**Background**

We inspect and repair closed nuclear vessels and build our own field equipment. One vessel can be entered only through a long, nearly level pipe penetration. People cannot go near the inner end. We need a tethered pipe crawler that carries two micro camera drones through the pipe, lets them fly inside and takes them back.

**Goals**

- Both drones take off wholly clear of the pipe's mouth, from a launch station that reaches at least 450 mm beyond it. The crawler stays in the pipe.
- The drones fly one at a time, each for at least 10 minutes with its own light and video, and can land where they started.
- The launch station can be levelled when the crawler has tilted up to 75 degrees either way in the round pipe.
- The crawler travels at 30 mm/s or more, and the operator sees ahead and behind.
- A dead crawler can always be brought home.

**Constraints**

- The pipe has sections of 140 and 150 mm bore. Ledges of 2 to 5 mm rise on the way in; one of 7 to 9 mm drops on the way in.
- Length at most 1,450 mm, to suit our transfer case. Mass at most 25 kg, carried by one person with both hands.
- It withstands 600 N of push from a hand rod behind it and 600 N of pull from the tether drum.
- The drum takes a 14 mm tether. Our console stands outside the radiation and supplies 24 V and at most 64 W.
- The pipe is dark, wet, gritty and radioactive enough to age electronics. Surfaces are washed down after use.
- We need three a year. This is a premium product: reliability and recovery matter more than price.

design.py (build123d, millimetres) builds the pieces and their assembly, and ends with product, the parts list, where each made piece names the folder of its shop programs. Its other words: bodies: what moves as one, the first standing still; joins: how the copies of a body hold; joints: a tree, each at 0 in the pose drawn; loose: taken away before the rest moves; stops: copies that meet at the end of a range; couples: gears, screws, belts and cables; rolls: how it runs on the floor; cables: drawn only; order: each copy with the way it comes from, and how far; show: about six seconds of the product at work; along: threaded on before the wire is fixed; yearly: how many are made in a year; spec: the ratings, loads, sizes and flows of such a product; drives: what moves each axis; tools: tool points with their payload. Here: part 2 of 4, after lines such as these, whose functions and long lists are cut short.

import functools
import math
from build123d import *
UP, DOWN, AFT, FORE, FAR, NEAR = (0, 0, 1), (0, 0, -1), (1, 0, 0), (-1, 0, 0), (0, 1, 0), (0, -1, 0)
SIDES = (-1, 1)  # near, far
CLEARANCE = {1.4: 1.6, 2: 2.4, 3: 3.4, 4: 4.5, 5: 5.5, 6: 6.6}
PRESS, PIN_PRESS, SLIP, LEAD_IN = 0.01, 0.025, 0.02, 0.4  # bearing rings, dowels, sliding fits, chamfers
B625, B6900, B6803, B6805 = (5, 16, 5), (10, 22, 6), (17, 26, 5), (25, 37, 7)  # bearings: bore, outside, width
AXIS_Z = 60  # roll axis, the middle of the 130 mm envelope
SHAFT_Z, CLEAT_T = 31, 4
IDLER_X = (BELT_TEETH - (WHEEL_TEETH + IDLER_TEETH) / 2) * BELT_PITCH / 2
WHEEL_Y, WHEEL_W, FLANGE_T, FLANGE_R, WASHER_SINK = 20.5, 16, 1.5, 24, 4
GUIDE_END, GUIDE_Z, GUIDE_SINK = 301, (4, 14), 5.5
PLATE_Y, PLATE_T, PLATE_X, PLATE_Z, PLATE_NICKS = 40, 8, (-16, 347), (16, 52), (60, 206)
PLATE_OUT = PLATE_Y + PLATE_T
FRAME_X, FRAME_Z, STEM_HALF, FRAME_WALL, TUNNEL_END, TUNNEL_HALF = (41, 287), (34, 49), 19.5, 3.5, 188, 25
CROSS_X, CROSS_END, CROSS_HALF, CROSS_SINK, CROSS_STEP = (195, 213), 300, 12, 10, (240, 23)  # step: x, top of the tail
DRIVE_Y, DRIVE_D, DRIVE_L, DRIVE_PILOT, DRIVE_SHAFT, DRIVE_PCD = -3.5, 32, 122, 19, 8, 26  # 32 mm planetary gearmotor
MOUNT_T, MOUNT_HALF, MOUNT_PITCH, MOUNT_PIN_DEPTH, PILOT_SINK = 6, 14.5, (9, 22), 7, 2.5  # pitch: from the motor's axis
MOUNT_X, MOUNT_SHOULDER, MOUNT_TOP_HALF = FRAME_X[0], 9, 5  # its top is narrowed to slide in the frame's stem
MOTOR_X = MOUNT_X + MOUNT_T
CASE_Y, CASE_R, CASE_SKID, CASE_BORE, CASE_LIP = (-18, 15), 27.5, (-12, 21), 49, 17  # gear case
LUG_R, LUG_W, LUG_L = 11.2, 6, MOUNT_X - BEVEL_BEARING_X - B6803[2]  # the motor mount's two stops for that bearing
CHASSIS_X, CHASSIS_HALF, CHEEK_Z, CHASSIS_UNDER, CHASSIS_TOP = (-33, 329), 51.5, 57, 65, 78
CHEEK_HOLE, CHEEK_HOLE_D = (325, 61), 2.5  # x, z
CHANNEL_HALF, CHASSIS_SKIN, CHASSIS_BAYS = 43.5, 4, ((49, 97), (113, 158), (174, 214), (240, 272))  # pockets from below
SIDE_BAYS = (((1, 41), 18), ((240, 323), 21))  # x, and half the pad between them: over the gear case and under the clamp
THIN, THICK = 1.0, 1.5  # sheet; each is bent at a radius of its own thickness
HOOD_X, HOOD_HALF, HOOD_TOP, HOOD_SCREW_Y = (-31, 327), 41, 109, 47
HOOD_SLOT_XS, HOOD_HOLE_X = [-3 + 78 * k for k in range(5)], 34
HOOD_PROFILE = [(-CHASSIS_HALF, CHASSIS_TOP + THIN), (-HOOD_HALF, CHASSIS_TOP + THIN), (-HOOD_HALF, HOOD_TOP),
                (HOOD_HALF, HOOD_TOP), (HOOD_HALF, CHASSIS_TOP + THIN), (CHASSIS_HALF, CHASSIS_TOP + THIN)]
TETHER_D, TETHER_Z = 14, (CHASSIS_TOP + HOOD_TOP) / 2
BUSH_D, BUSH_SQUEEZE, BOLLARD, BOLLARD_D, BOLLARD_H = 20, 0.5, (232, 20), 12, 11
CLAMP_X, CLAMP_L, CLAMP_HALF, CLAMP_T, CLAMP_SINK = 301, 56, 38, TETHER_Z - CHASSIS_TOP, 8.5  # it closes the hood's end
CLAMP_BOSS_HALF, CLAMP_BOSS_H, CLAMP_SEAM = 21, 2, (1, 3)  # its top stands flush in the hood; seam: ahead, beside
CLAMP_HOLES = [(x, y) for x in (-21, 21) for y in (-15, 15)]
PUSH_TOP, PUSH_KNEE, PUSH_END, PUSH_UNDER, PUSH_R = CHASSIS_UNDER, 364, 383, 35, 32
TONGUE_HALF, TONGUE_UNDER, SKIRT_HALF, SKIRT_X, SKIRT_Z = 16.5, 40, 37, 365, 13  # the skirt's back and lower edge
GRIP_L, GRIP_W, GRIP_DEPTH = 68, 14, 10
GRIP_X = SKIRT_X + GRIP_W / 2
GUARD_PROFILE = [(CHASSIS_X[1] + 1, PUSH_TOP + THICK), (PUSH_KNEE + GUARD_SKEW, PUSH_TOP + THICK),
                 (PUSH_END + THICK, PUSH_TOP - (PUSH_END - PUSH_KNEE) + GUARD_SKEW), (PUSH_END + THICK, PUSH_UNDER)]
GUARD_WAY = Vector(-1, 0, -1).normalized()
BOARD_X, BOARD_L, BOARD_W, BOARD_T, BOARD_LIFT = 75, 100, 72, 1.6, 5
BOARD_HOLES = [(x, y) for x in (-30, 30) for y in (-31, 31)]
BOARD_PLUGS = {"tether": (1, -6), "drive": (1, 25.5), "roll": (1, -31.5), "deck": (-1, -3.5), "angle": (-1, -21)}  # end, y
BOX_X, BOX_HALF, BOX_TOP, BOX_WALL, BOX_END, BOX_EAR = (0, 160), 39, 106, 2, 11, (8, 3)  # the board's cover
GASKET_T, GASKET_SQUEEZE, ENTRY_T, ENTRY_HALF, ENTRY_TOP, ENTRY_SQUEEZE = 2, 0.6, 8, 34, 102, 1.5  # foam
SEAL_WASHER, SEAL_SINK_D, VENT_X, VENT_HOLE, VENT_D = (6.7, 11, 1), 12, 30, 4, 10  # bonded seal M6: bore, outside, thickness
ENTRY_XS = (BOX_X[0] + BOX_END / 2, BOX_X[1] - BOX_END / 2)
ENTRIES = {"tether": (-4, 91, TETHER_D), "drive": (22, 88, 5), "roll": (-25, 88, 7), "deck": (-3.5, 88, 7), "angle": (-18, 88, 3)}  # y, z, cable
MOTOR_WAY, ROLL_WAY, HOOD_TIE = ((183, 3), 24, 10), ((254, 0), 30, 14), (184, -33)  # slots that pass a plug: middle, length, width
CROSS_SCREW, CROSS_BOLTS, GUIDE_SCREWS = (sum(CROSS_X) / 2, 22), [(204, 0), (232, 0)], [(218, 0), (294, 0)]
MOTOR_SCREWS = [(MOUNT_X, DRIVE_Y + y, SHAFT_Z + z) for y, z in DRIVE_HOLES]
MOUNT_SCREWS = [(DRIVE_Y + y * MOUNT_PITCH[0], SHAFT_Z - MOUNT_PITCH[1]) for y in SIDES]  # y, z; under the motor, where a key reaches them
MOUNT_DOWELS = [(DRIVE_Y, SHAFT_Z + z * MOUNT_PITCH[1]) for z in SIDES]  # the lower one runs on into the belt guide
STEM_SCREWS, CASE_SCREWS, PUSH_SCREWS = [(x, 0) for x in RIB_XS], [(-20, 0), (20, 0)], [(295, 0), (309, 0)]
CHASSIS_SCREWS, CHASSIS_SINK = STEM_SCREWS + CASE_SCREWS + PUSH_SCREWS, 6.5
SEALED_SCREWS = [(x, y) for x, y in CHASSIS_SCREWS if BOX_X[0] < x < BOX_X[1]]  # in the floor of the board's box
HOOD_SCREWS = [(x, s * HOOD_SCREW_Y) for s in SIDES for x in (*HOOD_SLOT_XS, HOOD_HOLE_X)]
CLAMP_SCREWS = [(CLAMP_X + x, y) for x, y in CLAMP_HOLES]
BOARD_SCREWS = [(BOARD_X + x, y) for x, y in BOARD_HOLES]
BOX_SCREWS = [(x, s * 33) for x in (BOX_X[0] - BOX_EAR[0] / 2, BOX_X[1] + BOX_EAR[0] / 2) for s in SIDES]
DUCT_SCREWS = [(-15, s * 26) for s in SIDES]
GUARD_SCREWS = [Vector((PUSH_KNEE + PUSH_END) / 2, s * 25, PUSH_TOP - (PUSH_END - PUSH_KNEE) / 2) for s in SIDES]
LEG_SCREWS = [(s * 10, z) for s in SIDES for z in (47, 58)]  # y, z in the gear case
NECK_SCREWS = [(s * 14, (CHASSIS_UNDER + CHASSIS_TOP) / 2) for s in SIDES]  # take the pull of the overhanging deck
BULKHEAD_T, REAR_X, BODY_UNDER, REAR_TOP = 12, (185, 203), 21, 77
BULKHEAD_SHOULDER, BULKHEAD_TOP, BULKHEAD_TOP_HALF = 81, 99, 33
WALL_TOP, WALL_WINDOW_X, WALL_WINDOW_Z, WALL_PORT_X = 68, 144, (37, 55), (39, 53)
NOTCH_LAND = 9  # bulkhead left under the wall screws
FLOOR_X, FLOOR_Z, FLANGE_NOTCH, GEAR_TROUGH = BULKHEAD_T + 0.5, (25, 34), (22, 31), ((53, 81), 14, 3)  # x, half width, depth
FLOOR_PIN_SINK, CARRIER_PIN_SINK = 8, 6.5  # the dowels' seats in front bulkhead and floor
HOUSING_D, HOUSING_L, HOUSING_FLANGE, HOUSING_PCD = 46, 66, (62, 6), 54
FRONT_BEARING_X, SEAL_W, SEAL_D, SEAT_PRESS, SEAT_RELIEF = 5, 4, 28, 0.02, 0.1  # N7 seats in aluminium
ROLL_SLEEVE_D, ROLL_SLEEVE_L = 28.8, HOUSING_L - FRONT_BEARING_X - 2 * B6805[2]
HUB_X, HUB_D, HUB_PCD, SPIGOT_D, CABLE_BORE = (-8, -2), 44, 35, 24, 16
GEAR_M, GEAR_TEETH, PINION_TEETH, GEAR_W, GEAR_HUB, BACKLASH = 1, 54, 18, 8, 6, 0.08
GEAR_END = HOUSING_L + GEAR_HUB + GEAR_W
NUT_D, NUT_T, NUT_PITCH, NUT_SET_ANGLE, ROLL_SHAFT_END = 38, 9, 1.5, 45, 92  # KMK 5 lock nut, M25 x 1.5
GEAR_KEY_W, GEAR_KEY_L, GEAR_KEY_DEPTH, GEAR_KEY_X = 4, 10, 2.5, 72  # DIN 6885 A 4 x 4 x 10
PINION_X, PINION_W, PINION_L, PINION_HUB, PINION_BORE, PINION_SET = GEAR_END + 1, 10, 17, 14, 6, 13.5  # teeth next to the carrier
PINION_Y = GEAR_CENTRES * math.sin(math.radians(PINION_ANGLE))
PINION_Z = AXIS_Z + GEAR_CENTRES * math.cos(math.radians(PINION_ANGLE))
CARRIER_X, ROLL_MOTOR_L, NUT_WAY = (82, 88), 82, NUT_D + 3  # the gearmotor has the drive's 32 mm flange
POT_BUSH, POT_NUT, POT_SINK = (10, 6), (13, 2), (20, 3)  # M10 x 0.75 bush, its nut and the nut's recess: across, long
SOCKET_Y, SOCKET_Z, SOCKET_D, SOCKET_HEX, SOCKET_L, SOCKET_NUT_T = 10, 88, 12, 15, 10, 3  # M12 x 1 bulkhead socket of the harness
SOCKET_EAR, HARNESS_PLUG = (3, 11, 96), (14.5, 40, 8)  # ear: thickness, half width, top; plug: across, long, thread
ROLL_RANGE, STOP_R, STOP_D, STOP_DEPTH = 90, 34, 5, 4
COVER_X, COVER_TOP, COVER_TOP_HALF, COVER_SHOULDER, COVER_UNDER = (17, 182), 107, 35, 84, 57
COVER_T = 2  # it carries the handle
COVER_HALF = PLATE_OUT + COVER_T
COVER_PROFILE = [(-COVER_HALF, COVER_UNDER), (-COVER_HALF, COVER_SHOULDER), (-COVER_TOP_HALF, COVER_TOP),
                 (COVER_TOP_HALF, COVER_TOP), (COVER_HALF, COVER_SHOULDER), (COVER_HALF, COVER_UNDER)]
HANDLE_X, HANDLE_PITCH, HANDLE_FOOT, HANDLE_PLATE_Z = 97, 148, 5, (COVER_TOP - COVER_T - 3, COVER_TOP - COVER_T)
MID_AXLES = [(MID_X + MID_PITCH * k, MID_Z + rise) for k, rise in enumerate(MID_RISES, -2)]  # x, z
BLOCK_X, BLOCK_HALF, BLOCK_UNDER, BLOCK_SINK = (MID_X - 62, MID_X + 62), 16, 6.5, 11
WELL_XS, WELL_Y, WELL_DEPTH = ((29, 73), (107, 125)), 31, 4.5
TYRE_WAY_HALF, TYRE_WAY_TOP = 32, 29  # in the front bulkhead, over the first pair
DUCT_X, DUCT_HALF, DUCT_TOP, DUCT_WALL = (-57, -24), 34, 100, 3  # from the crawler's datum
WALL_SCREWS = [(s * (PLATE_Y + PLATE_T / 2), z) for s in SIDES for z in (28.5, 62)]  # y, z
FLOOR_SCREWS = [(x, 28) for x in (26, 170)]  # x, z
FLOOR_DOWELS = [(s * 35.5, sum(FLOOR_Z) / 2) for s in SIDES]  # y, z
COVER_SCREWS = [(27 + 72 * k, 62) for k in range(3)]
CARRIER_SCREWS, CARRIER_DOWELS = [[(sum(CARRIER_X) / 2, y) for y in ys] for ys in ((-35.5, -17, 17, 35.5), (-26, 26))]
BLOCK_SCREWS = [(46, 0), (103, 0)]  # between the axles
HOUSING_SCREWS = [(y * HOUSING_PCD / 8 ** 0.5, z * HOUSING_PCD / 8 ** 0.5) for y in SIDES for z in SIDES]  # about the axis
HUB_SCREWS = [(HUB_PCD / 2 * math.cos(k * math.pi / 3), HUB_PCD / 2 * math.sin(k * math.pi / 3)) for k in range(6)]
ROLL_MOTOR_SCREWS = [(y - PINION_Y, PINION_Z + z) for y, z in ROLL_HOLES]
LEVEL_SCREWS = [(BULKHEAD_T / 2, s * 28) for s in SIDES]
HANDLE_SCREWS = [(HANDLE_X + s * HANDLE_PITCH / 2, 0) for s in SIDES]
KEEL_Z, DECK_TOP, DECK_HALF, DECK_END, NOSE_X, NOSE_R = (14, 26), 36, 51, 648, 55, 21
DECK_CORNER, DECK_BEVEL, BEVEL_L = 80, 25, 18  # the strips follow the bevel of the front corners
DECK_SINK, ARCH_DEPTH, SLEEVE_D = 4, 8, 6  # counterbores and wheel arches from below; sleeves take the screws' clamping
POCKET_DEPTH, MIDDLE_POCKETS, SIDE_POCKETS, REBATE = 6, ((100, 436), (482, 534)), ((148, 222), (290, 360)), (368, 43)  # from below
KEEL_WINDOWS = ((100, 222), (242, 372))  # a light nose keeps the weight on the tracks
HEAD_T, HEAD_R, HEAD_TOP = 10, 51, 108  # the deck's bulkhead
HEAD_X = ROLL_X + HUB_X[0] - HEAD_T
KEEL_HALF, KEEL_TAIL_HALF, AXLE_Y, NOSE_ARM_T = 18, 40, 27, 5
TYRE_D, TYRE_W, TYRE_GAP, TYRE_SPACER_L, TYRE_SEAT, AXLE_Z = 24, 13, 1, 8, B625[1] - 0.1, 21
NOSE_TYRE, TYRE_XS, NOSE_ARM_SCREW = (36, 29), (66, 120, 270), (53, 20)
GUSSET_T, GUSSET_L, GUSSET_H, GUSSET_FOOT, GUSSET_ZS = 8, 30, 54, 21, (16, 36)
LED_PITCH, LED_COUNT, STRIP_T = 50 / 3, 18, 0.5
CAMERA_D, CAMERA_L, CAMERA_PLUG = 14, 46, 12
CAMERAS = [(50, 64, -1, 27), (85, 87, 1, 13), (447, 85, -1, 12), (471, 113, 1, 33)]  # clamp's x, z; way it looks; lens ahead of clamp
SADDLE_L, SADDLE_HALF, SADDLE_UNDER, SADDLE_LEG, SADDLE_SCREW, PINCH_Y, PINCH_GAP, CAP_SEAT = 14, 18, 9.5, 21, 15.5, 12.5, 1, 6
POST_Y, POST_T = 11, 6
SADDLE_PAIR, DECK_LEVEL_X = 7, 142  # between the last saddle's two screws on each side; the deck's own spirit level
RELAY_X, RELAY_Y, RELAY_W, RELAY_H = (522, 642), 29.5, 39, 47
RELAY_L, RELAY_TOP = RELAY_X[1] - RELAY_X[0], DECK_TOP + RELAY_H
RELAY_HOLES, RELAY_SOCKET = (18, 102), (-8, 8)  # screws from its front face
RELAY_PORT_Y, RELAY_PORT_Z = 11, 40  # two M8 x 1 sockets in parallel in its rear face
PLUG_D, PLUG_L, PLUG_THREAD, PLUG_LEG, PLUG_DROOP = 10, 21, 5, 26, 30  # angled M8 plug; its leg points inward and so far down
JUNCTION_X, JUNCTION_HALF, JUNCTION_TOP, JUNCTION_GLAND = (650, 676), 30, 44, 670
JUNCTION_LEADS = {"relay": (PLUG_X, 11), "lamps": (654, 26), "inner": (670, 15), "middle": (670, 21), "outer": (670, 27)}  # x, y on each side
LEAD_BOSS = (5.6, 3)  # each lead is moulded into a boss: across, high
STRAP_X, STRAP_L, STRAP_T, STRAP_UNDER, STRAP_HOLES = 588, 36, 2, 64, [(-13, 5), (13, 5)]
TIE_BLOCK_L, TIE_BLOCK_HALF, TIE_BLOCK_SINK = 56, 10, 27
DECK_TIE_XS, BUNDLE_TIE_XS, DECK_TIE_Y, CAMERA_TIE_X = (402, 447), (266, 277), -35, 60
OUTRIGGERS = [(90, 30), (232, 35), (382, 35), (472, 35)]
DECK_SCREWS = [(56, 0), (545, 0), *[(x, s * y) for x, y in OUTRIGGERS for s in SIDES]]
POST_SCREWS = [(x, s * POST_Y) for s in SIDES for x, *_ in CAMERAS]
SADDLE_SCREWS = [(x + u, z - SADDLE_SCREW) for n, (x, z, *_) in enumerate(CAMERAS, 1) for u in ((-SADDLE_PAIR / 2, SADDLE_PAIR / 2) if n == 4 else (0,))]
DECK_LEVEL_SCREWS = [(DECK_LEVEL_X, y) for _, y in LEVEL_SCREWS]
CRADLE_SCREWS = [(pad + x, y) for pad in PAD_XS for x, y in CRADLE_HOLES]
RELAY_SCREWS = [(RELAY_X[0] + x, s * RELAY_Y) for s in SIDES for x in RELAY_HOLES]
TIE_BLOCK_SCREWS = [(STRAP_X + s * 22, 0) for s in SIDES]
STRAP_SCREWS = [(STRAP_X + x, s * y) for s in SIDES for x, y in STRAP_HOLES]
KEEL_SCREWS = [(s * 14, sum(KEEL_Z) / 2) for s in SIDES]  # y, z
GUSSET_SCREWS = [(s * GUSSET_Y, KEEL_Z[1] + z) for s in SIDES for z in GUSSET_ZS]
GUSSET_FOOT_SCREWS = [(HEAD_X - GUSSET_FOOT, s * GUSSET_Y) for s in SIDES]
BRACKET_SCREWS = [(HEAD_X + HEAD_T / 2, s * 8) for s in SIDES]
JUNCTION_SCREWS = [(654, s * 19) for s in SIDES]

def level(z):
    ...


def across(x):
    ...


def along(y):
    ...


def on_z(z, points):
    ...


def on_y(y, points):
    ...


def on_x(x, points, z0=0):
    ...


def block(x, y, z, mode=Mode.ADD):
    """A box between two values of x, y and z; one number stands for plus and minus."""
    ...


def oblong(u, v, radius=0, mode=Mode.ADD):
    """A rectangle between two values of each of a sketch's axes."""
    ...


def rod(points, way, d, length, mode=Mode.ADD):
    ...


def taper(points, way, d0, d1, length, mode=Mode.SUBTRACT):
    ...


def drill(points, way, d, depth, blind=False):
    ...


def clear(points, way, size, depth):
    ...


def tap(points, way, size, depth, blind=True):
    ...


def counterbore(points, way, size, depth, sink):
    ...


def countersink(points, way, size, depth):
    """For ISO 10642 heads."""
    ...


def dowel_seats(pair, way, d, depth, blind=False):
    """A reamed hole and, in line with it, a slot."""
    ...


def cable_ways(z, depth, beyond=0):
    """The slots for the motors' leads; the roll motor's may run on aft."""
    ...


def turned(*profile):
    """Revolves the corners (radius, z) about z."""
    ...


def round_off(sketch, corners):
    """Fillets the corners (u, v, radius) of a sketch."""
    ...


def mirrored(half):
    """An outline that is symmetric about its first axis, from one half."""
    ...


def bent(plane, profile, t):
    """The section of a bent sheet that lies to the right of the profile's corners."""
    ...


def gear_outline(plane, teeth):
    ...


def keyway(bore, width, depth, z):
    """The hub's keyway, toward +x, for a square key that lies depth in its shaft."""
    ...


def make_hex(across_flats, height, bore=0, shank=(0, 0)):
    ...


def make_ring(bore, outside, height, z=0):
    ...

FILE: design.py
def make_motor_mount():
    """Closes the gear case; two dowels set the motor's pilot in line with the pinion's bearing, and two lugs set the pinion's depth and take its thrust."""
    face, half = [(MOTOR_X, DRIVE_Y, SHAFT_Z)], [(MOUNT_HALF, -CASE_R), (MOUNT_HALF, MOUNT_SHOULDER), (MOUNT_TOP_HALF, CASE_R)]
    with BuildPart() as mount:
        with BuildSketch(across(MOUNT_X)):
            with Locations((DRIVE_Y, SHAFT_Z)):
                Polygon(*half, *[(-y, z) for y, z in reversed(half)], align=None)
        extrude(amount=MOUNT_T)
        with BuildSketch(across(MOUNT_X)):
            with Locations((DRIVE_Y, SHAFT_Z)):
                Circle(B6803[1] / 2 - 0.1)
                Circle(LUG_R, mode=Mode.SUBTRACT)
                Rectangle(B6803[1], LUG_W, mode=Mode.INTERSECT)
        extrude(amount=-LUG_L)
        drill(face, FORE, DRIVE_PILOT + SLIP, PILOT_SINK)
        taper(face, FORE, DRIVE_PILOT + 2 * LEAD_IN, DRIVE_PILOT - 2 * LEAD_IN, 2 * LEAD_IN)
        drill(face, FORE, DRIVE_SHAFT + 1, MOUNT_T)
        countersink(MOTOR_SCREWS, AFT, 3, MOUNT_T)
        countersink(on_x(MOTOR_X, MOUNT_SCREWS), FORE, 4, MOUNT_T)
        drill(on_x(MOTOR_X, MOUNT_DOWELS), FORE, 4 - PIN_PRESS, MOUNT_T)
    return mount.part


def make_cross_member():
    """Braces the side plates; its tail carries the belt guide, and steps down under the roll motor's lead."""
    z0, z1, (step, top) = GUIDE_Z[1], FRAME_Z[0], CROSS_STEP
    with BuildPart() as member:
        with BuildSketch(level(z0)) as outline:
            oblong(CROSS_X, PLATE_Y)
            oblong((CROSS_X[0], CROSS_END), CROSS_HALF)
            round_off(outline, [(CROSS_X[1], s * CROSS_HALF, 6.5) for s in SIDES])
        extrude(amount=z1 - z0)
        block((step, CROSS_END), CROSS_HALF, (top, z1), Mode.SUBTRACT)
        counterbore(on_z(z0, CROSS_BOLTS), UP, 5, z1 - z0, CROSS_SINK)
        tap(on_z(z0, GUIDE_SCREWS[:1]), UP, 3, 6.5)
        tap(on_z(z0, GUIDE_SCREWS[1:]), UP, 3, top - z0, blind=False)
        for s in SIDES:
            tap(on_y(s * PLATE_Y, [CROSS_SCREW]), (0, -s, 0), 4, 10)
    return member.part


def make_belt_guide():
    """Lies between the belts' lower runs and shields the motor; its front slides on a dowel as it grows."""
    x0, (z0, z1) = MOTOR_X + 1, GUIDE_Z
    with BuildPart() as guide:
        with BuildSketch(level(z0)):
            oblong((x0, GUIDE_END), WHEEL_Y, 6)
        extrude(amount=z1 - z0)
        drill(on_z(z0, GUIDE_SCREWS), UP, 3.8, z1 - z0)
        drill(on_z(z0, GUIDE_SCREWS), UP, 7, GUIDE_SINK)
        drill(on_x(x0, MOUNT_DOWELS[:1]), AFT, 4.5, 8, blind=True)
    return guide.part


def make_chassis():
    """A channel with a thin deck; its ribs take the screws, and the blind ones keep the floor of the board's box tight."""
    depth = CHASSIS_TOP - CHASSIS_UNDER
    with BuildPart() as chassis:
        block(CHASSIS_X, CHASSIS_HALF, (CHEEK_Z, CHASSIS_TOP))
        block(CHASSIS_X, CHANNEL_HALF, (CHEEK_Z, CHASSIS_UNDER), Mode.SUBTRACT)
        with BuildSketch(level(CHASSIS_UNDER)):
            for x in CHASSIS_BAYS:
                oblong(x, CHANNEL_HALF, 6.5)
            for x, pad in SIDE_BAYS:
                for s in SIDES:
                    oblong(x, (s * pad, s * CHANNEL_HALF), 6.5)
        extrude(amount=depth - CHASSIS_SKIN, mode=Mode.SUBTRACT)
        counterbore(on_z(CHASSIS_TOP, CHASSIS_SCREWS), DOWN, 6, depth, CHASSIS_SINK)
        drill(on_z(CHASSIS_TOP, SEALED_SCREWS), DOWN, SEAL_SINK_D, CHASSIS_SINK + SEAL_WASHER[2])  # flat seats for the sealing washers
        tap(on_z(CHASSIS_TOP, HOOD_SCREWS + BOARD_SCREWS + BOX_SCREWS + DUCT_SCREWS), DOWN, 3, 8)
        tap(on_z(CHASSIS_TOP, [HOOD_TIE]), DOWN, 3, CHASSIS_SKIN, blind=False)
        tap(on_z(CHASSIS_TOP, CLAMP_SCREWS), DOWN, 5, depth, blind=False)
        tap(on_z(CHASSIS_TOP, [BOLLARD]), DOWN, 6, depth, blind=False)
        tap(on_x(CHASSIS_X[0], NECK_SCREWS), AFT, 5, 9)
        drill(on_y(-CHASSIS_HALF, [CHEEK_HOLE]), FAR, CHEEK_HOLE_D, 2 * CHASSIS_HALF)
        cable_ways(CHASSIS_TOP, depth)
    return chassis.part


def make_hood():
    with BuildPart() as hood:
        extrude(bent(across(HOOD_X[0]), HOOD_PROFILE, THIN), HOOD_X[1] - HOOD_X[0], dir=AFT)
        with BuildSketch(level(CHASSIS_TOP)):
            with Locations(*[(x, s * HOOD_SCREW_Y) for x in HOOD_SLOT_XS for s in SIDES]):
                SlotOverall(22, CLEARANCE[3])
            with Locations(*[(HOOD_HOLE_X, s * HOOD_SCREW_Y) for s in SIDES]):
                Circle(CLEARANCE[3] / 2)
        extrude(amount=THIN, mode=Mode.SUBTRACT)
        with BuildSketch(level(HOOD_TOP)):  # the tether clamp's top stands in this notch
            oblong((CLAMP_X - CLAMP_L / 2 - CLAMP_SEAM[0], HOOD_X[1] + 5), CLAMP_BOSS_HALF + CLAMP_SEAM[1], 1)
        extrude(amount=-THIN, mode=Mode.SUBTRACT)
    return hood.part


def make_tether_clamp():
    """One half; the tether runs along x in its parting face."""
    with BuildPart() as clamp:
        block(CLAMP_L / 2, CLAMP_HALF, (0, CLAMP_T - CLAMP_BOSS_H))
        block(CLAMP_L / 2, CLAMP_BOSS_HALF, (0, CLAMP_T))
        drill([(-CLAMP_L / 2, 0, 0)], AFT, BUSH_D, CLAMP_L)
        counterbore(on_z(CLAMP_T, CLAMP_HOLES), DOWN, 5, CLAMP_T, CLAMP_SINK)
    return clamp.part


def make_tether_bush():
    """Along z; the clamp lies between its collars and squeezes its wall by a seventh."""
    r, half = BUSH_D / 2 + BUSH_SQUEEZE, CLAMP_L / 2
    with BuildPart() as bush:
        turned(*mirrored([(r, half), (r + 1.5, half), (r + 1.5, half + 3), (TETHER_D / 2, half + 3)]))
    return bush.part


def make_bollard():
    """The eye of the tether's aramid core lies under its head."""
    r, bore = BOLLARD_D / 2, CLEARANCE[6] / 2
    with BuildPart() as bollard:
        turned((bore, 0), (r, 0), (r, 5), (r + 3, 8), (r + 3, BOLLARD_H), (bore, BOLLARD_H))
    return bollard.part


def make_push_block():
    """Its skirt follows the belts closely and ends square to them, so that it parts the carrying hand from them and leaves no wedge."""
    knee_z, lip = PUSH_TOP - (PUSH_END - PUSH_KNEE), IDLER_X + math.sqrt(PUSH_R ** 2 - (SHAFT_Z - SKIRT_Z) ** 2)
    with BuildPart() as push:
        with BuildSketch(Plane.XZ) as outline:
            Polygon((340, PUSH_UNDER), (PUSH_END, PUSH_UNDER), (PUSH_END, knee_z), (PUSH_KNEE, PUSH_TOP), (340, PUSH_TOP), align=None)
            round_off(outline, [(PUSH_END, knee_z, 3), (PUSH_KNEE, PUSH_TOP, 3)])
        extrude(amount=PLATE_Y, both=True)
        with BuildSketch(Plane.XZ) as skirt:
            oblong((IDLER_X, SKIRT_X), (SKIRT_Z, PUSH_UNDER))
            round_off(skirt, [(SKIRT_X, SKIRT_Z, 5)])
        extrude(amount=SKIRT_HALF, both=True)
        drill([(IDLER_X, -PLATE_Y, SHAFT_Z)], FAR, 2 * PUSH_R, 2 * PLATE_Y)
        with BuildSketch(Plane.XZ) as tongue:  # between the belts
            x0 = FRAME_X[1] + 1
            Polygon((x0, TONGUE_UNDER), (343, TONGUE_UNDER), (lip, SKIRT_Z), (363, SKIRT_Z + 6), (363, PUSH_TOP - 6), (350, PUSH_TOP), (x0, PUSH_TOP), align=None)
            round_off(tongue, [(343, TONGUE_UNDER, 10)])
        extrude(amount=TONGUE_HALF, both=True)
        with BuildSketch(level(PUSH_UNDER)):  # finger pocket for the second hand when it is carried
            with Locations((GRIP_X, 0)):
                SlotOverall(GRIP_L, GRIP_W, rotation=90)
        extrude(amount=GRIP_DEPTH, mode=Mode.SUBTRACT)
        tap(on_z(CHASSIS_UNDER, PUSH_SCREWS), DOWN, 6, 11)
        tap(GUARD_SCREWS, GUARD_WAY, 4, 8)
    return push.part


def make_rear_guard():
    with BuildPart() as guard:
        extrude(bent(along(PLATE_Y + 1), GUARD_PROFILE, THICK), 2 * (PLATE_Y + 1), dir=NEAR)
        clear(GUARD_SCREWS, -GUARD_WAY, 4, THICK)
    return guard.part


def make_duct():
    with BuildPart() as duct:
        with BuildSketch(across(DUCT_X[0])) as section:
            oblong(DUCT_HALF, (CHASSIS_TOP, DUCT_TOP))
            round_off(section, [(s * DUCT_HALF, DUCT_TOP, 1.5) for s in SIDES])
            oblong(DUCT_HALF - DUCT_WALL, (CHASSIS_TOP, DUCT_TOP - DUCT_WALL), mode=Mode.SUBTRACT)
        extrude(amount=DUCT_X[1] - DUCT_X[0])
        for x, y in DUCT_SCREWS:  # feet
            block((CHASSIS_X[0], x + 6), (math.copysign(20, y), math.copysign(DUCT_HALF, y)), (CHASSIS_TOP, CHASSIS_TOP + DUCT_WALL))
        clear(on_z(CHASSIS_TOP, DUCT_SCREWS), UP, 3, DUCT_WALL)
    return duct.part


def make_power_board():
    with BuildPart() as board:
        with BuildSketch():
            Rectangle(BOARD_L, BOARD_W)
        extrude(amount=BOARD_T)
        drill(on_z(0, BOARD_HOLES), UP, 3.2, BOARD_T)
    return board.part


def make_board_cover():
    """Shuts the board in against the chassis; its ears limit the gasket's squeeze, and each end has a grooved notch for a cable seal."""
    (x0, x1), rim, (ear, ear_t) = BOX_X, CHASSIS_TOP + GASKET_T - GASKET_SQUEEZE, BOX_EAR
    with BuildPart() as cover:
        block(BOX_X, BOX_HALF, (rim, BOX_TOP))
        fillet(cover.edges().group_by(Axis.Z)[-1], 1.5)
        block((x0 + BOX_END, x1 - BOX_END), BOX_HALF - BOX_WALL, (rim, BOX_TOP - BOX_WALL), Mode.SUBTRACT)
        block(BOX_X, ENTRY_HALF - 3, (rim, ENTRY_TOP - 2), Mode.SUBTRACT)
        for x in ENTRY_XS:
            block((x - ENTRY_T / 2, x + ENTRY_T / 2), ENTRY_HALF, (rim, ENTRY_TOP), Mode.SUBTRACT)
        for x, y in BOX_SCREWS:
            block((x - ear / 2, x + ear / 2), (y - math.copysign(4, y), math.copysign(BOX_HALF, y)), (CHASSIS_TOP, CHASSIS_TOP + ear_t))
            block((x - ear / 2, x + ear / 2), (math.copysign(BOX_HALF - BOX_WALL, y), math.copysign(BOX_HALF, y)), (CHASSIS_TOP, CHASSIS_TOP + 3 * ear_t))
        clear(on_z(CHASSIS_TOP, BOX_SCREWS), UP, 3, ear_t)
        drill([(VENT_X, 0, BOX_TOP)], DOWN, VENT_HOLE, BOX_WALL)  # it breathes through a membrane, and draws no water in as it cools
    return cover.part


def make_vent_plug():
    """Its barbed stem is pushed into the cover's roof, toward -z."""
    r = VENT_HOLE / 2
    with BuildPart() as vent:
        turned((0, -BOX_WALL - 1.5), (r - 0.3, -BOX_WALL - 1.5), (r + 0.4, -BOX_WALL), (r + 0.1, -BOX_WALL), (r + 0.1, 0), (VENT_D / 2, 0), (VENT_D / 2, 1), (0, 1))
    return vent.part


def make_board_gasket():
    with BuildPart() as gasket:
        with BuildSketch(level(CHASSIS_TOP)):
            oblong(BOX_X, BOX_HALF + 0.5, 1)
            oblong((BOX_X[0] + BOX_END, BOX_X[1] - BOX_END), BOX_HALF - 4, 1, Mode.SUBTRACT)
        extrude(amount=GASKET_T)
    return gasket.part


def cable_seal(end):
    """Slit from below for the cables at one end of the board; the cover squeezes it shut round them."""
    foot = CHASSIS_TOP + GASKET_T
    with BuildPart() as seal:
        with BuildSketch(Plane.YZ):
            oblong(ENTRY_HALF + ENTRY_SQUEEZE, (foot, ENTRY_TOP + ENTRY_SQUEEZE), 1)
            for y, z, d in [entry for name, entry in ENTRIES.items() if BOARD_PLUGS[name][0] == end]:
                with Locations((y, z)):
                    Circle(d / 2, mode=Mode.SUBTRACT)
                oblong((y - 0.15, y + 0.15), (foot, z), mode=Mode.SUBTRACT)
        extrude(amount=ENTRY_T / 2, both=True)
    return seal.part


def make_front_cable_seal():
    return cable_seal(-1)


def make_rear_cable_seal():
    return cable_seal(1)


# ---- Roll correction unit ----
def wall_screw_notches(x, way, depth):
    """The heads of the wall screws lie in notches that are open to the side."""
    with BuildSketch(across(x)) as notches:
        with Locations(*[(y + math.copysign(5, y), z) for y, z in WALL_SCREWS]):
            SlotCenterToCenter(10, 8.4)
    extrude(notches.sketch, depth - NOTCH_LAND, dir=way, mode=Mode.SUBTRACT)
    clear(on_x(x, WALL_SCREWS), way, 4, depth)


def make_front_bulkhead():
    half = [(PLATE_OUT, BODY_UNDER), (PLATE_OUT, BULKHEAD_SHOULDER), (BULKHEAD_TOP_HALF, BULKHEAD_TOP)]
    with BuildPart() as bulkhead:
        with BuildSketch(across(0)):
            Polygon(*half, *[(-y, z) for y, z in reversed(half)], align=None)
            oblong(TYRE_WAY_HALF, (0, TYRE_WAY_TOP), 6.5, Mode.SUBTRACT)
        extrude(amount=BULKHEAD_T)
        wall_screw_notches(0, AFT, BULKHEAD_T)
        drill([(0, 0, AXIS_Z)], AFT, HOUSING_D, BULKHEAD_T)
        taper([(BULKHEAD_T, 0, AXIS_Z)], FORE, HOUSING_D + 2 * LEAD_IN, HOUSING_D - 2 * LEAD_IN, 2 * LEAD_IN)
        with BuildSketch(across(0)):  # the stop pin's arc
            sweep_angle = ROLL_RANGE - math.degrees(0.45 / STOP_R)
            with Locations((0, AXIS_Z)):
                SlotArc(Edge.make_circle(STOP_R, start_angle=90 - sweep_angle, end_angle=90 + sweep_angle), STOP_D + 1)
        extrude(amount=STOP_DEPTH, dir=AFT, mode=Mode.SUBTRACT)
        tap(on_x(0, HOUSING_SCREWS, AXIS_Z), AFT, 4, BULKHEAD_T, blind=False)
        tap(on_z(BULKHEAD_TOP, LEVEL_SCREWS), DOWN, 3, 6)
        dowel_seats(on_x(BULKHEAD_T, FLOOR_DOWELS), FORE, 4, FLOOR_PIN_SINK, blind=True)
    return bulkhead.part


def make_rear_bulkhead():
    depth, (t, half, top) = REAR_X[1] - REAR_X[0], SOCKET_EAR
    with BuildPart() as bulkhead:
        block(REAR_X, PLATE_OUT, (BODY_UNDER, REAR_TOP))
        with BuildSketch(across(REAR_X[0])) as ear:  # a fork, into which the harness's socket drops with its lead on
            oblong(PLATE_OUT, (BODY_UNDER, REAR_TOP))
            oblong((SOCKET_Y - half, SOCKET_Y + half), (REAR_TOP, top))
            round_off(ear, [(SOCKET_Y + s * half, z, r) for s in SIDES for z, r in ((REAR_TOP, 6.5), (top, 2))])
            with Locations((SOCKET_Y, top)):
                SlotCenterToCenter(2 * (top - SOCKET_Z), SOCKET_D + 0.6, rotation=90, mode=Mode.SUBTRACT)
        extrude(amount=t)
        wall_screw_notches(REAR_X[1], FORE, depth)
        clear(on_x(REAR_X[0], LEG_SCREWS + NECK_SCREWS), AFT, 5, depth)
    return bulkhead.part


def make_roll_wall_near():
    with BuildPart() as wall:
        with BuildSketch(along(-PLATE_Y)):
            oblong((BULKHEAD_T, REAR_X[0]), (BODY_UNDER, WALL_TOP))
            oblong((WALL_WINDOW_X, REAR_X[0] + 10), WALL_WINDOW_Z, 4.5, Mode.SUBTRACT)
            oblong(WALL_PORT_X, (WALL_WINDOW_Z[0] + 3, WALL_WINDOW_Z[1]), 4.5, Mode.SUBTRACT)
        extrude(amount=PLATE_T)
        countersink(on_y(-PLATE_OUT, FLOOR_SCREWS), FAR, 3, PLATE_T)
        tap(on_y(-PLATE_OUT, COVER_SCREWS), FAR, 4, PLATE_T, blind=False)
        tap(on_x(BULKHEAD_T, WALL_SCREWS[:2]), AFT, 4, 8.2)
        tap(on_x(REAR_X[0], WALL_SCREWS[:2]), FORE, 4, 8.2)
    return wall.part


def make_roll_wall_far():
    return mirror(make_roll_wall_near(), Plane.XZ)


def make_roll_floor():
    """Dowelled to the front bulkhead and to the motor carrier, it sets the centres of the roll gears."""
    (z0, z1), (trough_x, trough_half, trough_depth) = FLOOR_Z, GEAR_TROUGH
    with BuildPart() as floor:
        with BuildSketch(level(z0)):
            oblong((FLOOR_X, REAR_X[0] - 1), PLATE_Y)
            oblong((0, FLANGE_NOTCH[0]), FLANGE_NOTCH[1], 6.5, Mode.SUBTRACT)
        extrude(amount=z1 - z0)
        with BuildSketch(level(z0)):  # wells for the raised ones of the middle tyres
            for x in WELL_XS:
                for s in SIDES:
                    oblong(x, (s * BLOCK_HALF, s * WELL_Y), 3.5)
        extrude(amount=WELL_DEPTH, mode=Mode.SUBTRACT)
        with BuildSketch(level(z1)):
            oblong(trough_x, trough_half, 3.5)
        extrude(amount=-trough_depth, mode=Mode.SUBTRACT)
        countersink(on_z(z0, CARRIER_SCREWS), UP, 3, z1 - z0)
        dowel_seats(on_z(z1, CARRIER_DOWELS), DOWN, 3, CARRIER_PIN_SINK, blind=True)
        drill(on_x(FLOOR_X, FLOOR_DOWELS), AFT, 4 - PIN_PRESS, 9.5, blind=True)
        tap(on_z(z0, BLOCK_SCREWS), UP, 5, z1 - z0, blind=False)
        for s in SIDES:
            tap(on_y(s * PLATE_Y, FLOOR_SCREWS), (0, -s, 0), 3, 9)
    return floor.part


def make_tyre_block():
    with BuildPart() as holder:
        block(BLOCK_X, BLOCK_HALF, (BLOCK_UNDER, FLOOR_Z[0]))
        chamfer(holder.edges().filter_by(Axis.Z), 4)
        counterbore(on_z(BLOCK_UNDER, BLOCK_SCREWS), UP, 5, FLOOR_Z[0] - BLOCK_UNDER, BLOCK_SINK)
        for s in SIDES:
            tap(on_y(s * BLOCK_HALF, MID_AXLES), (0, -s, 0), 5, 9)
    return holder.part


def make_roll_housing():
    """Along z; both bearing seats and the seal's are in this one piece. The rear seat is relieved, so that the sleeve alone sets the bearings apart."""
    r, seat, (flange, t), c = (HOUSING_D - 2 * SLIP) / 2, (B6805[1] - SEAT_PRESS) / 2, HOUSING_FLANGE, LEAD_IN
    front, rear = FRONT_BEARING_X + B6805[2], HOUSING_L - B6805[2] - SEAT_RELIEF
    with BuildPart() as housing:
        turned((seat + c, 0), (r - c, 0), (r, c), (r, BULKHEAD_T), (flange / 2, BULKHEAD_T), (flange / 2, BULKHEAD_T + t), (r, BULKHEAD_T + t),
               (r, HOUSING_L), (seat + c, HOUSING_L), (seat, HOUSING_L - c), (seat, rear), (16.5, rear), (16.5, front), (seat, front), (seat, c))
        clear(on_z(BULKHEAD_T, HOUSING_SCREWS), UP, 4, t)
    return housing.part


def make_roll_shaft():
    """Along z, hollow for the harness; the thread for the lock nut starts behind a relief."""
    r, bore, spigot, c = (B6805[0] - SLIP) / 2, CABLE_BORE / 2, (SPIGOT_D - 2 * SLIP) / 2, LEAD_IN
    (z0, z1), end, thread = HUB_X, ROLL_SHAFT_END, B6805[0] / 2
    with BuildPart() as shaft:
        turned((bore + 1, z0 - 3), (spigot - c, z0 - 3), (spigot, z0 - 3 + c), (spigot, z0), (HUB_D / 2, z0), (HUB_D / 2, z1), (SEAL_D / 2, z1),
               (SEAL_D / 2, FRONT_BEARING_X - c), (SEAL_D / 2 - c, FRONT_BEARING_X), (r, FRONT_BEARING_X),
               (r, GEAR_END - 2), (11.3, GEAR_END - 2), (11.3, GEAR_END + 1),
               (thread, GEAR_END + 1), (thread, end - 1), (thread - 1, end), (bore + 1, end), (bore, end - 1), (bore, z0 - 2))
        tap(on_z(z0, HUB_SCREWS), UP, 4, z1 - z0, blind=False)
        with BuildSketch(across(thread - GEAR_KEY_DEPTH)):
            with Locations((0, GEAR_KEY_X)):
                SlotOverall(GEAR_KEY_L, GEAR_KEY_W, rotation=90)
        extrude(amount=GEAR_KEY_W, mode=Mode.SUBTRACT)
    return shaft.part


def make_roll_sleeve():
    """Carries the lock nut's force from one inner ring to the other, past the balls."""
    return make_ring(B6805[0] + 0.2, ROLL_SLEEVE_D, ROLL_SLEEVE_L)


def make_roll_gear():
    """Its nose bears on the inner ring of the rear bearing."""
    r = B6805[0] / 2
    with BuildPart() as gear:
        extrude(gear_outline(level(GEAR_HUB), GEAR_TEETH), GEAR_W)
        turned((r, LEAD_IN), (r + LEAD_IN, 0), (14.5, 0), (14.5, 1), (17, 1), (17, GEAR_HUB), (r, GEAR_HUB))
        drill([(0, 0, 0)], UP, 2 * r, GEAR_HUB + GEAR_W)
        keyway(2 * r, GEAR_KEY_W, GEAR_KEY_DEPTH, (0, GEAR_HUB + GEAR_W))
    return gear.part


def make_roll_pinion():
    with BuildPart() as pinion:
        extrude(gear_outline(Plane.XY, PINION_TEETH), PINION_W)
        rod([(0, 0, PINION_W)], UP, PINION_HUB, PINION_L - PINION_W)
        drill([(0, 0, 0)], UP, PINION_BORE, PINION_L)
        tap([(0, PINION_HUB / 2, PINION_SET)], NEAR, 4, PINION_HUB / 2, blind=False)
    return pinion.part

def make_lock_nut():
    """Its set screw presses a threaded insert onto the shaft's thread; the insert is not drawn."""
    bore, r, way = B6805[0] / 2, NUT_D / 2, Vector(AFT).rotate(Axis.Z, NUT_SET_ANGLE)
    with BuildPart() as nut:
        turned((bore, 0), (r - 3, 0), (r, 1.7), (r, NUT_T), (bore, NUT_T))
        with PolarLocations(r, 4):
            Box(4, 5, 4 * NUT_T, mode=Mode.SUBTRACT)
        drill([(0, 0, NUT_T / 2)], way, 5, r)
    return nut.part


def make_motor_carrier():
    """Stands round the lock nut, close behind the gear, so that the pinions mesh next to their shafts' bearings."""
    (x0, x1), side, ear = CARRIER_X, PLATE_Y - 1, 45.5
    half, motor = [(side, FLOOR_Z[1]), (side, 71), (ear, 77.5), (ear, 85), (35, 101)], [(x1, -PINION_Y, PINION_Z)]
    with BuildPart() as carrier:
        with BuildSketch(across(x0)) as outline:
            Polygon(*half, *[(-y, z) for y, z in reversed(half)], align=None)
            round_off(outline, [(s * side, 71, 6.5) for s in SIDES])
        extrude(amount=x1 - x0)
        drill([(x0, 0, AXIS_Z)], AFT, NUT_WAY, x1 - x0)
        drill(motor, FORE, DRIVE_PILOT + SLIP, PILOT_SINK)
        taper(motor, FORE, DRIVE_PILOT + 2 * LEAD_IN, DRIVE_PILOT - 2 * LEAD_IN, 2 * LEAD_IN)
        drill(motor, FORE, PINION_BORE + 1, x1 - x0)
        countersink(on_x(x0, ROLL_MOTOR_SCREWS), AFT, 3, x1 - x0)
        drill([(x0, PINION_Y, PINION_Z)], AFT, POT_BUSH[0] + 0.1, x1 - x0)
        drill([(x0, PINION_Y, PINION_Z)], AFT, *POT_SINK)
        tap(on_z(FLOOR_Z[1], CARRIER_SCREWS), UP, 3, 8)
        drill(on_z(FLOOR_Z[1], CARRIER_DOWELS), UP, 3 - PIN_PRESS, 7.5, blind=True)
    return carrier.part


def make_harness_socket():
    """Its head stands on z = 0 with the plug's thread in it; its own thread passes the bulkhead's ear."""
    with BuildPart() as socket:
        add(make_hex(SOCKET_HEX, SOCKET_L, shank=(SOCKET_D, SOCKET_L)))
        drill([(0, 0, SOCKET_L)], DOWN, SOCKET_D, HARNESS_PLUG[2] + 1)
    return socket.part


def make_harness_plug():
    """Moulded onto the harness, and slim enough to pass the roll shaft's bore; M12 x 1 toward -z."""
    d, length, thread_l = HARNESS_PLUG
    with BuildPart() as plug:
        turned((0, -thread_l), (SOCKET_D / 2, -thread_l), (SOCKET_D / 2, 0), (d / 2, 0), (d / 2, 10), (d / 2 - 0.5, 10), (d / 2 - 0.5, 26), (4.5, length), (0, length))
    return plug.part


def make_potentiometer():
    """The case: mounting face on z = 0, its M10 bush toward +z."""
    with BuildPart() as case:
        rod([(0, 0, 0)], DOWN, 22, 20)
        rod([(0, 0, 0)], UP, *POT_BUSH)
        drill([(0, 0, -10)], UP, PINION_BORE + 0.06, 10 + POT_BUSH[1])
    return case.part


def make_roll_cover():
    with BuildPart() as cover:
        extrude(bent(across(COVER_X[0]), COVER_PROFILE, COVER_T), COVER_X[1] - COVER_X[0], dir=AFT)
        fillet(cover.edges().filter_by(Axis.Y).group_by(Axis.Z)[0], 3)
        clear(on_y(-COVER_HALF, COVER_SCREWS), FAR, 4, 2 * COVER_HALF)
        clear(on_z(COVER_TOP, HANDLE_SCREWS), DOWN, 4, COVER_T)
    return cover.part


def make_handle_plate():
    """Spreads the handle's load under the cover's roof, and takes two M4 self-clinching nuts."""
    with BuildPart() as plate:
        with BuildSketch(level(HANDLE_PLATE_Z[0])):
            oblong((COVER_X[0] - 1, COVER_X[1] - 1), COVER_TOP_HALF - 4, 3)
        extrude(amount=HANDLE_PLATE_Z[1] - HANDLE_PLATE_Z[0])
        drill(on_z(HANDLE_PLATE_Z[0], HANDLE_SCREWS), UP, 5.4, HANDLE_PLATE_Z[1] - HANDLE_PLATE_Z[0])
    return plate.part


def make_handle():
    """Fold-flat case handle: an arched strap, hung by two wire links in two screwed feet."""
    foot = HANDLE_PITCH / 2
    with BuildPart() as handle:
        with BuildSketch(Plane.XZ) as strap:
            with BuildLine():
                top = ThreePointArc((-59, 9), (0, 13.5), (59, 9))
                under = ThreePointArc((59, 5), (0, 9), (-59, 5))
                Line(top @ 1, under @ 0)
                Line(under @ 1, top @ 0)
            make_face()
        extrude(amount=8.5, both=True)
        fillet(handle.edges().filter_by(GeomType.CIRCLE).sort_by(Axis.Z)[-2:], 1.5)
        with BuildSketch():
            for s in SIDES:
                oblong((s * 50, s * (foot + 7)), 7, 5)
        extrude(amount=HANDLE_FOOT)
        with BuildSketch(level(4.5)):
            for s in SIDES:
                oblong((s * 34, s * 63), 12, 3.5)
                oblong((s * 36.6, s * 60.4), 9.4, 1, Mode.SUBTRACT)
        extrude(amount=3)
        clear([(s * foot, 0, 0) for s in SIDES], UP, 4, HANDLE_FOOT)
    return handle.part


def make_spirit_level():
    with BuildPart() as vial:
        block(5, 24, (0, 12))
        fillet(vial.edges().group_by(Axis.Z)[-1], 2.5)
        with BuildSketch():
            oblong(5, 32, 2)
        extrude(amount=3)
        clear([(0, y, 0) for _, y in LEVEL_SCREWS], UP, 3, 3)
    return vial.part


# ---- Deck ----
def make_deck_bulkhead():
    foot = [(HEAD_R, AXIS_Z), (HEAD_R, 30), (KEEL_TAIL_HALF, KEEL_Z[0])]
    with BuildPart() as head:
        with BuildSketch(across(HEAD_X)):
            Polygon(*foot[::-1], *[(-y, z) for y, z in foot], align=None)
            with Locations((0, AXIS_Z)):
                Circle(HEAD_R)
            oblong(HEAD_R, (KEEL_Z[0], HEAD_TOP), mode=Mode.INTERSECT)
        extrude(amount=HEAD_T)
        centre = [(HEAD_X + HEAD_T, 0, AXIS_Z)]
        drill(centre, FORE, SPIGOT_D, HEAD_T)
        taper(centre, FORE, SPIGOT_D + 2 * LEAD_IN, SPIGOT_D - 2 * LEAD_IN, 2 * LEAD_IN)
        clear(on_x(HEAD_X, HUB_SCREWS, AXIS_Z) + on_x(HEAD_X, GUSSET_SCREWS), AFT, 4, HEAD_T)
        clear(on_x(HEAD_X, KEEL_SCREWS), AFT, 5, HEAD_T)
        drill([(HEAD_X, 0, AXIS_Z + STOP_R)], AFT, STOP_D - PIN_PRESS, HEAD_T)
        tap(on_z(HEAD_TOP, BRACKET_SCREWS), DOWN, 4, 8)
    return head.part


def make_gusset():
    """Its origin is the corner between keel and bulkhead."""
    with BuildPart() as gusset:
        with BuildSketch(Plane.XZ):
            Polygon((-GUSSET_L, 0), (0, 0), (0, GUSSET_H), (-8, GUSSET_H), (-GUSSET_L, 10), align=None)
        extrude(amount=GUSSET_T / 2, both=True)
        tap([(0, 0, z) for z in GUSSET_ZS], FORE, 4, 8)
        tap([(-GUSSET_FOOT, 0, 0)], UP, 4, 9)
    return gusset.part


def make_keel():
    depth, nose = KEEL_Z[1] - KEEL_Z[0], AXLE_Y - NOSE_ARM_T
    with BuildPart() as keel:
        with BuildSketch(level(KEEL_Z[0])):
            Polygon(*mirrored([(HEAD_X, KEEL_TAIL_HALF), (DECK_END + 4, KEEL_TAIL_HALF), (DECK_END - 14, KEEL_HALF), (NOSE_X, KEEL_HALF)]), align=None)
            oblong((46, 84), nose, 3)
            for x in TYRE_XS[1:]:
                oblong((x - 10, x + 10), AXLE_Y, 3)
            for x, y in OUTRIGGERS:
                with Locations((x, 0)):
                    SlotCenterToCenter(2 * y, 14, rotation=90)
            for x in KEEL_WINDOWS:
                oblong(x, KEEL_HALF / 2, 6, Mode.SUBTRACT)
        extrude(amount=depth)
        tap(on_z(KEEL_Z[1], DECK_SCREWS + TIE_BLOCK_SCREWS), DOWN, 4, depth, blind=False)
        tap(on_z(KEEL_Z[1], JUNCTION_SCREWS), DOWN, 3, depth, blind=False)
        clear(on_z(KEEL_Z[1], GUSSET_FOOT_SCREWS), DOWN, 4, depth)
        tap(on_x(HEAD_X, KEEL_SCREWS), FORE, 5, 12)
        for s in SIDES:
            tap([(x, s * AXLE_Y, AXLE_Z) for x in TYRE_XS[1:]], (0, -s, 0), 5, 9)
            tap([(TYRE_XS[0], s * nose, AXLE_Z)], (0, -s, 0), 5, 9)
            tap(on_y(s * nose, [NOSE_ARM_SCREW]), (0, -s, 0), 4, 12.2)
    return keel.part


def make_nose_arm_near():
    """Holds the first tyre high, so that the nose climbs a step."""
    x, z = NOSE_TYRE
    with BuildPart() as arm:
        with BuildSketch(Plane.XZ) as outline:
            corners = [(x - 7, z + 7, 4), (x - 7, z - 6, 4), (x + 11, KEEL_Z[0], 6), (76, KEEL_Z[0], 3), (76, KEEL_Z[1], 0), (x + 17, KEEL_Z[1], 3), (x + 11, z + 7, 3)]
            Polygon(*[c[:2] for c in corners], align=None)
            round_off(outline, [c for c in corners if c[2]])
        extrude(amount=NOSE_ARM_T / 2, both=True)
        tap(on_y(-NOSE_ARM_T / 2, [NOSE_TYRE]), FAR, 5, NOSE_ARM_T, blind=False)
        clear(on_y(-NOSE_ARM_T / 2, [(TYRE_XS[0], AXLE_Z)]), FAR, 5, NOSE_ARM_T)
        countersink(on_y(-NOSE_ARM_T / 2, [NOSE_ARM_SCREW]), FAR, 4, NOSE_ARM_T)  # flush, since the second tyre runs over it
    return arm.part


def make_nose_arm_far():
    return mirror(make_nose_arm_near(), Plane.XZ)


def make_tyre():
    """Along z from the face that carries it; crowned at the outer edge, which meets the pipe."""
    r, seat, end, lip = TYRE_D / 2, TYRE_SEAT / 2, TYRE_GAP + TYRE_W, TYRE_SPACER_L + B625[2]
    with BuildPart() as tyre:
        with BuildSketch(Plane.XZ) as half:
            Polygon((6, TYRE_GAP), (r, TYRE_GAP), (r, end), (seat + 0.2, end), (seat - 0.3, end - 0.5), (seat - 0.3, lip), (seat, lip),
                    (seat, TYRE_SPACER_L), (6, TYRE_SPACER_L), align=None)  # the bearing snaps in behind a lip
            round_off(half, [(r, end, 2.5)])
        revolve(axis=Axis.Z)
    return tyre.part


def make_tyre_spacer():
    return make_ring(5.2, 8, TYRE_SPACER_L)


def make_deck_plate():
    depth, a = DECK_TOP - KEEL_Z[1], math.radians(DECK_BEVEL)
    tip = (DECK_CORNER - BEVEL_L * math.cos(a), DECK_HALF - BEVEL_L * math.sin(a))
    with BuildPart() as deck:
        with BuildSketch(level(KEEL_Z[1])) as outline:
            Polygon(*mirrored([(DECK_END, DECK_HALF), (DECK_CORNER, DECK_HALF), tip, (tip[0] - 2, NOSE_R), (NOSE_X, NOSE_R)]), align=None)
            with Locations((NOSE_X, 0)):
                Circle(NOSE_R)
            round_off(outline, [(tip[0] - 2, s * NOSE_R, 3.5) for s in SIDES])
        extrude(amount=depth)
        with BuildSketch(level(KEEL_Z[1])):  # wheel arches
            for x in TYRE_XS:
                for s in SIDES:
                    oblong((x - 13.5, x + 13.5), (s * (AXLE_Y - 0.5), s * (AXLE_Y + TYRE_W + 3.5)), 3.5)
        extrude(amount=ARCH_DEPTH, mode=Mode.SUBTRACT)
        with BuildSketch(level(KEEL_Z[1])):  # lightening pockets, and a rebate along each edge for the lamps' leads
            for x in MIDDLE_POCKETS:
                oblong(x, KEEL_HALF - 5, 3.5)
            for s in SIDES:
                for x in SIDE_POCKETS:
                    oblong(x, (s * AXLE_Y, s * (DECK_HALF - 6)), 3.5)
                oblong((REBATE[0], DECK_END + 10), (s * REBATE[1], s * (DECK_HALF + 10)), 3.5)
        extrude(amount=POCKET_DEPTH, mode=Mode.SUBTRACT)
        drill(on_z(DECK_TOP, DECK_SCREWS + TIE_BLOCK_SCREWS), DOWN, SLEEVE_D + 1, depth)  # wide, since the plate grows more than the keel
        counterbore(on_z(KEEL_Z[1], POST_SCREWS + RELAY_SCREWS), UP, 3, depth, DECK_SINK)
        tap(on_z(DECK_TOP, CRADLE_SCREWS + DECK_LEVEL_SCREWS + [(x, DECK_TIE_Y) for x in DECK_TIE_XS]), DOWN, 3, depth, blind=False)
    return deck.part


def camera_post(low, high):
    (x0, z0, *_), (x1, z1, *_) = low, high
    with BuildPart() as post:
        with BuildSketch(Plane.XZ) as outline:
            oblong((x0 - 6, x1 + 7), (DECK_TOP, z0 - SADDLE_UNDER))
            oblong((x1 - 7, x1 + 7), (DECK_TOP, z1 - SADDLE_UNDER))
            round_off(outline, [(x1 - 7, z0 - SADDLE_UNDER, 3.5)])
        extrude(amount=POST_T / 2, both=True)
        tap([(x, 0, DECK_TOP) for x in (x0, x1)], UP, 3, 7.5)
        tap([(x, -POST_T / 2, z) for x, z in SADDLE_SCREWS if x0 <= x < x1 + 7], FAR, 3, POST_T, blind=False)
    return post.part


def make_front_post():
    return camera_post(*CAMERAS[:2])


def make_rear_post():
    return camera_post(*CAMERAS[2:])


def camera_saddle(*screw_xs):
    """The camera runs along x through the origin; the legs straddle the posts."""
    with BuildPart() as saddle:
        with BuildSketch(Plane.YZ):
            oblong(SADDLE_HALF, (-SADDLE_LEG, -PINCH_GAP / 2))
            oblong(POST_Y + POST_T / 2, (-SADDLE_LEG, -SADDLE_UNDER), mode=Mode.SUBTRACT)
            Circle(CAMERA_D / 2, mode=Mode.SUBTRACT)
        extrude(amount=SADDLE_L / 2, both=True)
        fillet(saddle.edges().filter_by(Axis.Y).group_by(Axis.Z)[0], 4)
        drill([(0, s * PINCH_Y, -PINCH_GAP / 2) for s in SIDES], DOWN, 4, 7)
        clear([(x, -SADDLE_HALF, -SADDLE_SCREW) for x in screw_xs], FAR, 3, 2 * SADDLE_HALF)
    return saddle.part


def make_camera_saddle():
    return camera_saddle(0)


def make_last_camera_saddle():
    return camera_saddle(-SADDLE_PAIR / 2, SADDLE_PAIR / 2)


def make_camera_cap():
    with BuildPart() as cap:
        with BuildSketch(Plane.YZ) as section:
            half = [(SADDLE_HALF, PINCH_GAP / 2), (SADDLE_HALF, CAP_SEAT), (8.5, CAP_SEAT), (5, 10)]
            Polygon(*half, *[(-y, z) for y, z in reversed(half)], align=None)
            round_off(section, [(s * 5, 10, 4) for s in SIDES])
            Circle(CAMERA_D / 2, mode=Mode.SUBTRACT)
        extrude(amount=SADDLE_L / 2, both=True)
        fillet(cap.edges().filter_by(Axis.Z).filter_by(lambda e: abs(e.center().Y) > SADDLE_HALF - 1), 3)
        clear([(0, s * PINCH_Y, 0) for s in SIDES], UP, 3, CAP_SEAT)
    return cap.part


def make_camera():
    """Lens on z = 0, plug toward -z."""
    r, end = CAMERA_D / 2, -CAMERA_L - CAMERA_PLUG
    with BuildPart() as camera:
        turned((0, -1), (5, -1), (5, 0), (r - 0.5, 0), (r, -0.5), (r, -CAMERA_L + 1), (r - 1, -CAMERA_L), (4, -CAMERA_L), (4, -CAMERA_L - 3),
               (5, -CAMERA_L - 3), (5, end + 3), (4, end + 2), (4, end), (0, end))
        for way in (FORE, AFT, NEAR, FAR):  # pin spanner holes in the lens ring
            drill([Vector(way) * r + Vector(0, 0, -2.5)], -Vector(way), 1.5, 1)
    return camera.part


def make_led_strip():
    """On the near edge of the deck; z = 0 is its middle."""
    with BuildPart() as strip:
        block((0, LED_PITCH * (LED_COUNT - 1)), (-STRIP_T, 0), 5)
        with Locations(Rot(Z=-DECK_BEVEL)):
            block((-LED_PITCH, 0), (-STRIP_T, 0), 5)
        with BuildSketch(level(-5)):
            Polygon((0, 0), Vector(0, -STRIP_T).rotate(Axis.Z, -DECK_BEVEL), (0, -STRIP_T), align=None)
        extrude(amount=10)
        with Locations(*[(LED_PITCH * k, -STRIP_T - 0.3, 0) for k in range(1, LED_COUNT - 1)]):
            Box(1.6, 0.6, 3.2)
    return strip.part


def make_box(*size):
    with BuildPart() as box:
        Box(*size, align=(Align.CENTER, Align.CENTER, Align.MIN))
    return box.part


def make_relay():
    """Its origin is the foot of its front face; end plates on a ribbed case."""
    length, half = RELAY_L, RELAY_W / 2
    with BuildPart() as relay:
        with BuildSketch(across(0)):
            oblong(half, (0, RELAY_H), 3)
        extrude(amount=length)
        for s in SIDES:
            block((2, length - 2), (s * (half - 0.8), s * half), (19, 22), Mode.SUBTRACT)
        rod([(0, s * (half - 4), z) for s in SIDES for z in (4, RELAY_H - 4)], FORE, 4.5, 1.6)
        rod([(0, s * 7, 33) for s in SIDES], FORE, 9, 12)  # two stub antennas
        rod([(0, 7, 33), (0, -7, 33)], FORE, 7, 24)
        drill([(0, *RELAY_SOCKET)], AFT, 8, 6)
        drill([(length, s * RELAY_PORT_Y, RELAY_PORT_Z) for s in SIDES], FORE, 8, PLUG_THREAD + 1)  # supply, data and two videos
        drill([(x, 0, 0) for x in RELAY_HOLES], UP, 3, 8)
    return relay.part


def make_junction_box():
    """Potted round its ten leads, whose plugs are at their far ends; its trunk lead is the deck harness, and leaves on the roll axis."""
    x0 = JUNCTION_X[0]
    with BuildPart() as box:
        with BuildSketch(level(KEEL_Z[1])):
            oblong(JUNCTION_X, JUNCTION_HALF, 2)
        extrude(amount=JUNCTION_TOP - KEEL_Z[1])
        block((x0, x0 + 8), 6, (JUNCTION_TOP, AXIS_Z + 6))
        rod([(x0, 0, AXIS_Z)], AFT, 10, JUNCTION_GLAND - x0)
        rod([(x, s * y, JUNCTION_TOP) for x, y in JUNCTION_LEADS.values() for s in SIDES], UP, *LEAD_BOSS)
        clear(on_z(JUNCTION_TOP, JUNCTION_SCREWS), DOWN, 3, JUNCTION_TOP - KEEL_Z[1])
    return box.part


def make_deck_plug():
    """Angled: its coupling screw, M8 x 1, points toward -z and its leg toward +x."""
    elbow = Vector(0, 0, PLUG_L - PLUG_D / 2)
    with BuildPart() as plug:
        rod([(0, 0, 0)], DOWN, 8, PLUG_THREAD)
        rod([(0, 0, 0)], UP, PLUG_D, PLUG_L)
        rod([elbow], AFT, PLUG_D - 1, PLUG_LEG - 10)
        taper([elbow + Vector(PLUG_LEG - 10, 0, 0)], AFT, PLUG_D - 1, 6, 10, Mode.ADD)
    return plug.part


def make_lead_clip():
    """Sticks under z = 0 by a foot toward -y, and holds a pair of leads along x."""
    with BuildPart() as clip:
        block(4, 2.8, (-3.5, 0))
        block(4, (-6, 0), (-1, 0))
        block(4, 1.7, (-1.7, 0), Mode.SUBTRACT)
    return clip.part


def make_relay_plug():
    with BuildPart() as plug:
        turned((0, -6), (4.15, -6), (4.15, 0), (6, 0), (6, 9), (4, 12), (0, 12))
    return plug.part


def make_tie_block():
    """Stands between the relay boxes and takes their straps."""
    with BuildPart() as tie:
        block((STRAP_X - TIE_BLOCK_L / 2, STRAP_X + TIE_BLOCK_L / 2), TIE_BLOCK_HALF - 0.2, (DECK_TOP, RELAY_TOP))
        counterbore(on_z(RELAY_TOP, TIE_BLOCK_SCREWS), DOWN, 4, RELAY_H, TIE_BLOCK_SINK)
        tap(on_z(RELAY_TOP, STRAP_SCREWS), DOWN, 3, 8)
    return tie.part


def make_relay_strap():
    """Its origin is on the middle of the tie block's top."""
    side = RELAY_Y + RELAY_W / 2
    with BuildPart() as strap:
        with BuildSketch(Plane.YZ) as section:
            under = STRAP_UNDER - RELAY_TOP
            Polygon((0.5, 0), (side, 0), (side, under), (side + STRAP_T, under), (side + STRAP_T, STRAP_T), (0.5, STRAP_T), align=None)
            round_off(section, [(side, 0, 2), (side + STRAP_T, STRAP_T, 2 + STRAP_T)])
        extrude(amount=STRAP_L / 2, both=True)
        clear(on_z(0, STRAP_HOLES), UP, 3, STRAP_T)
    return strap.part
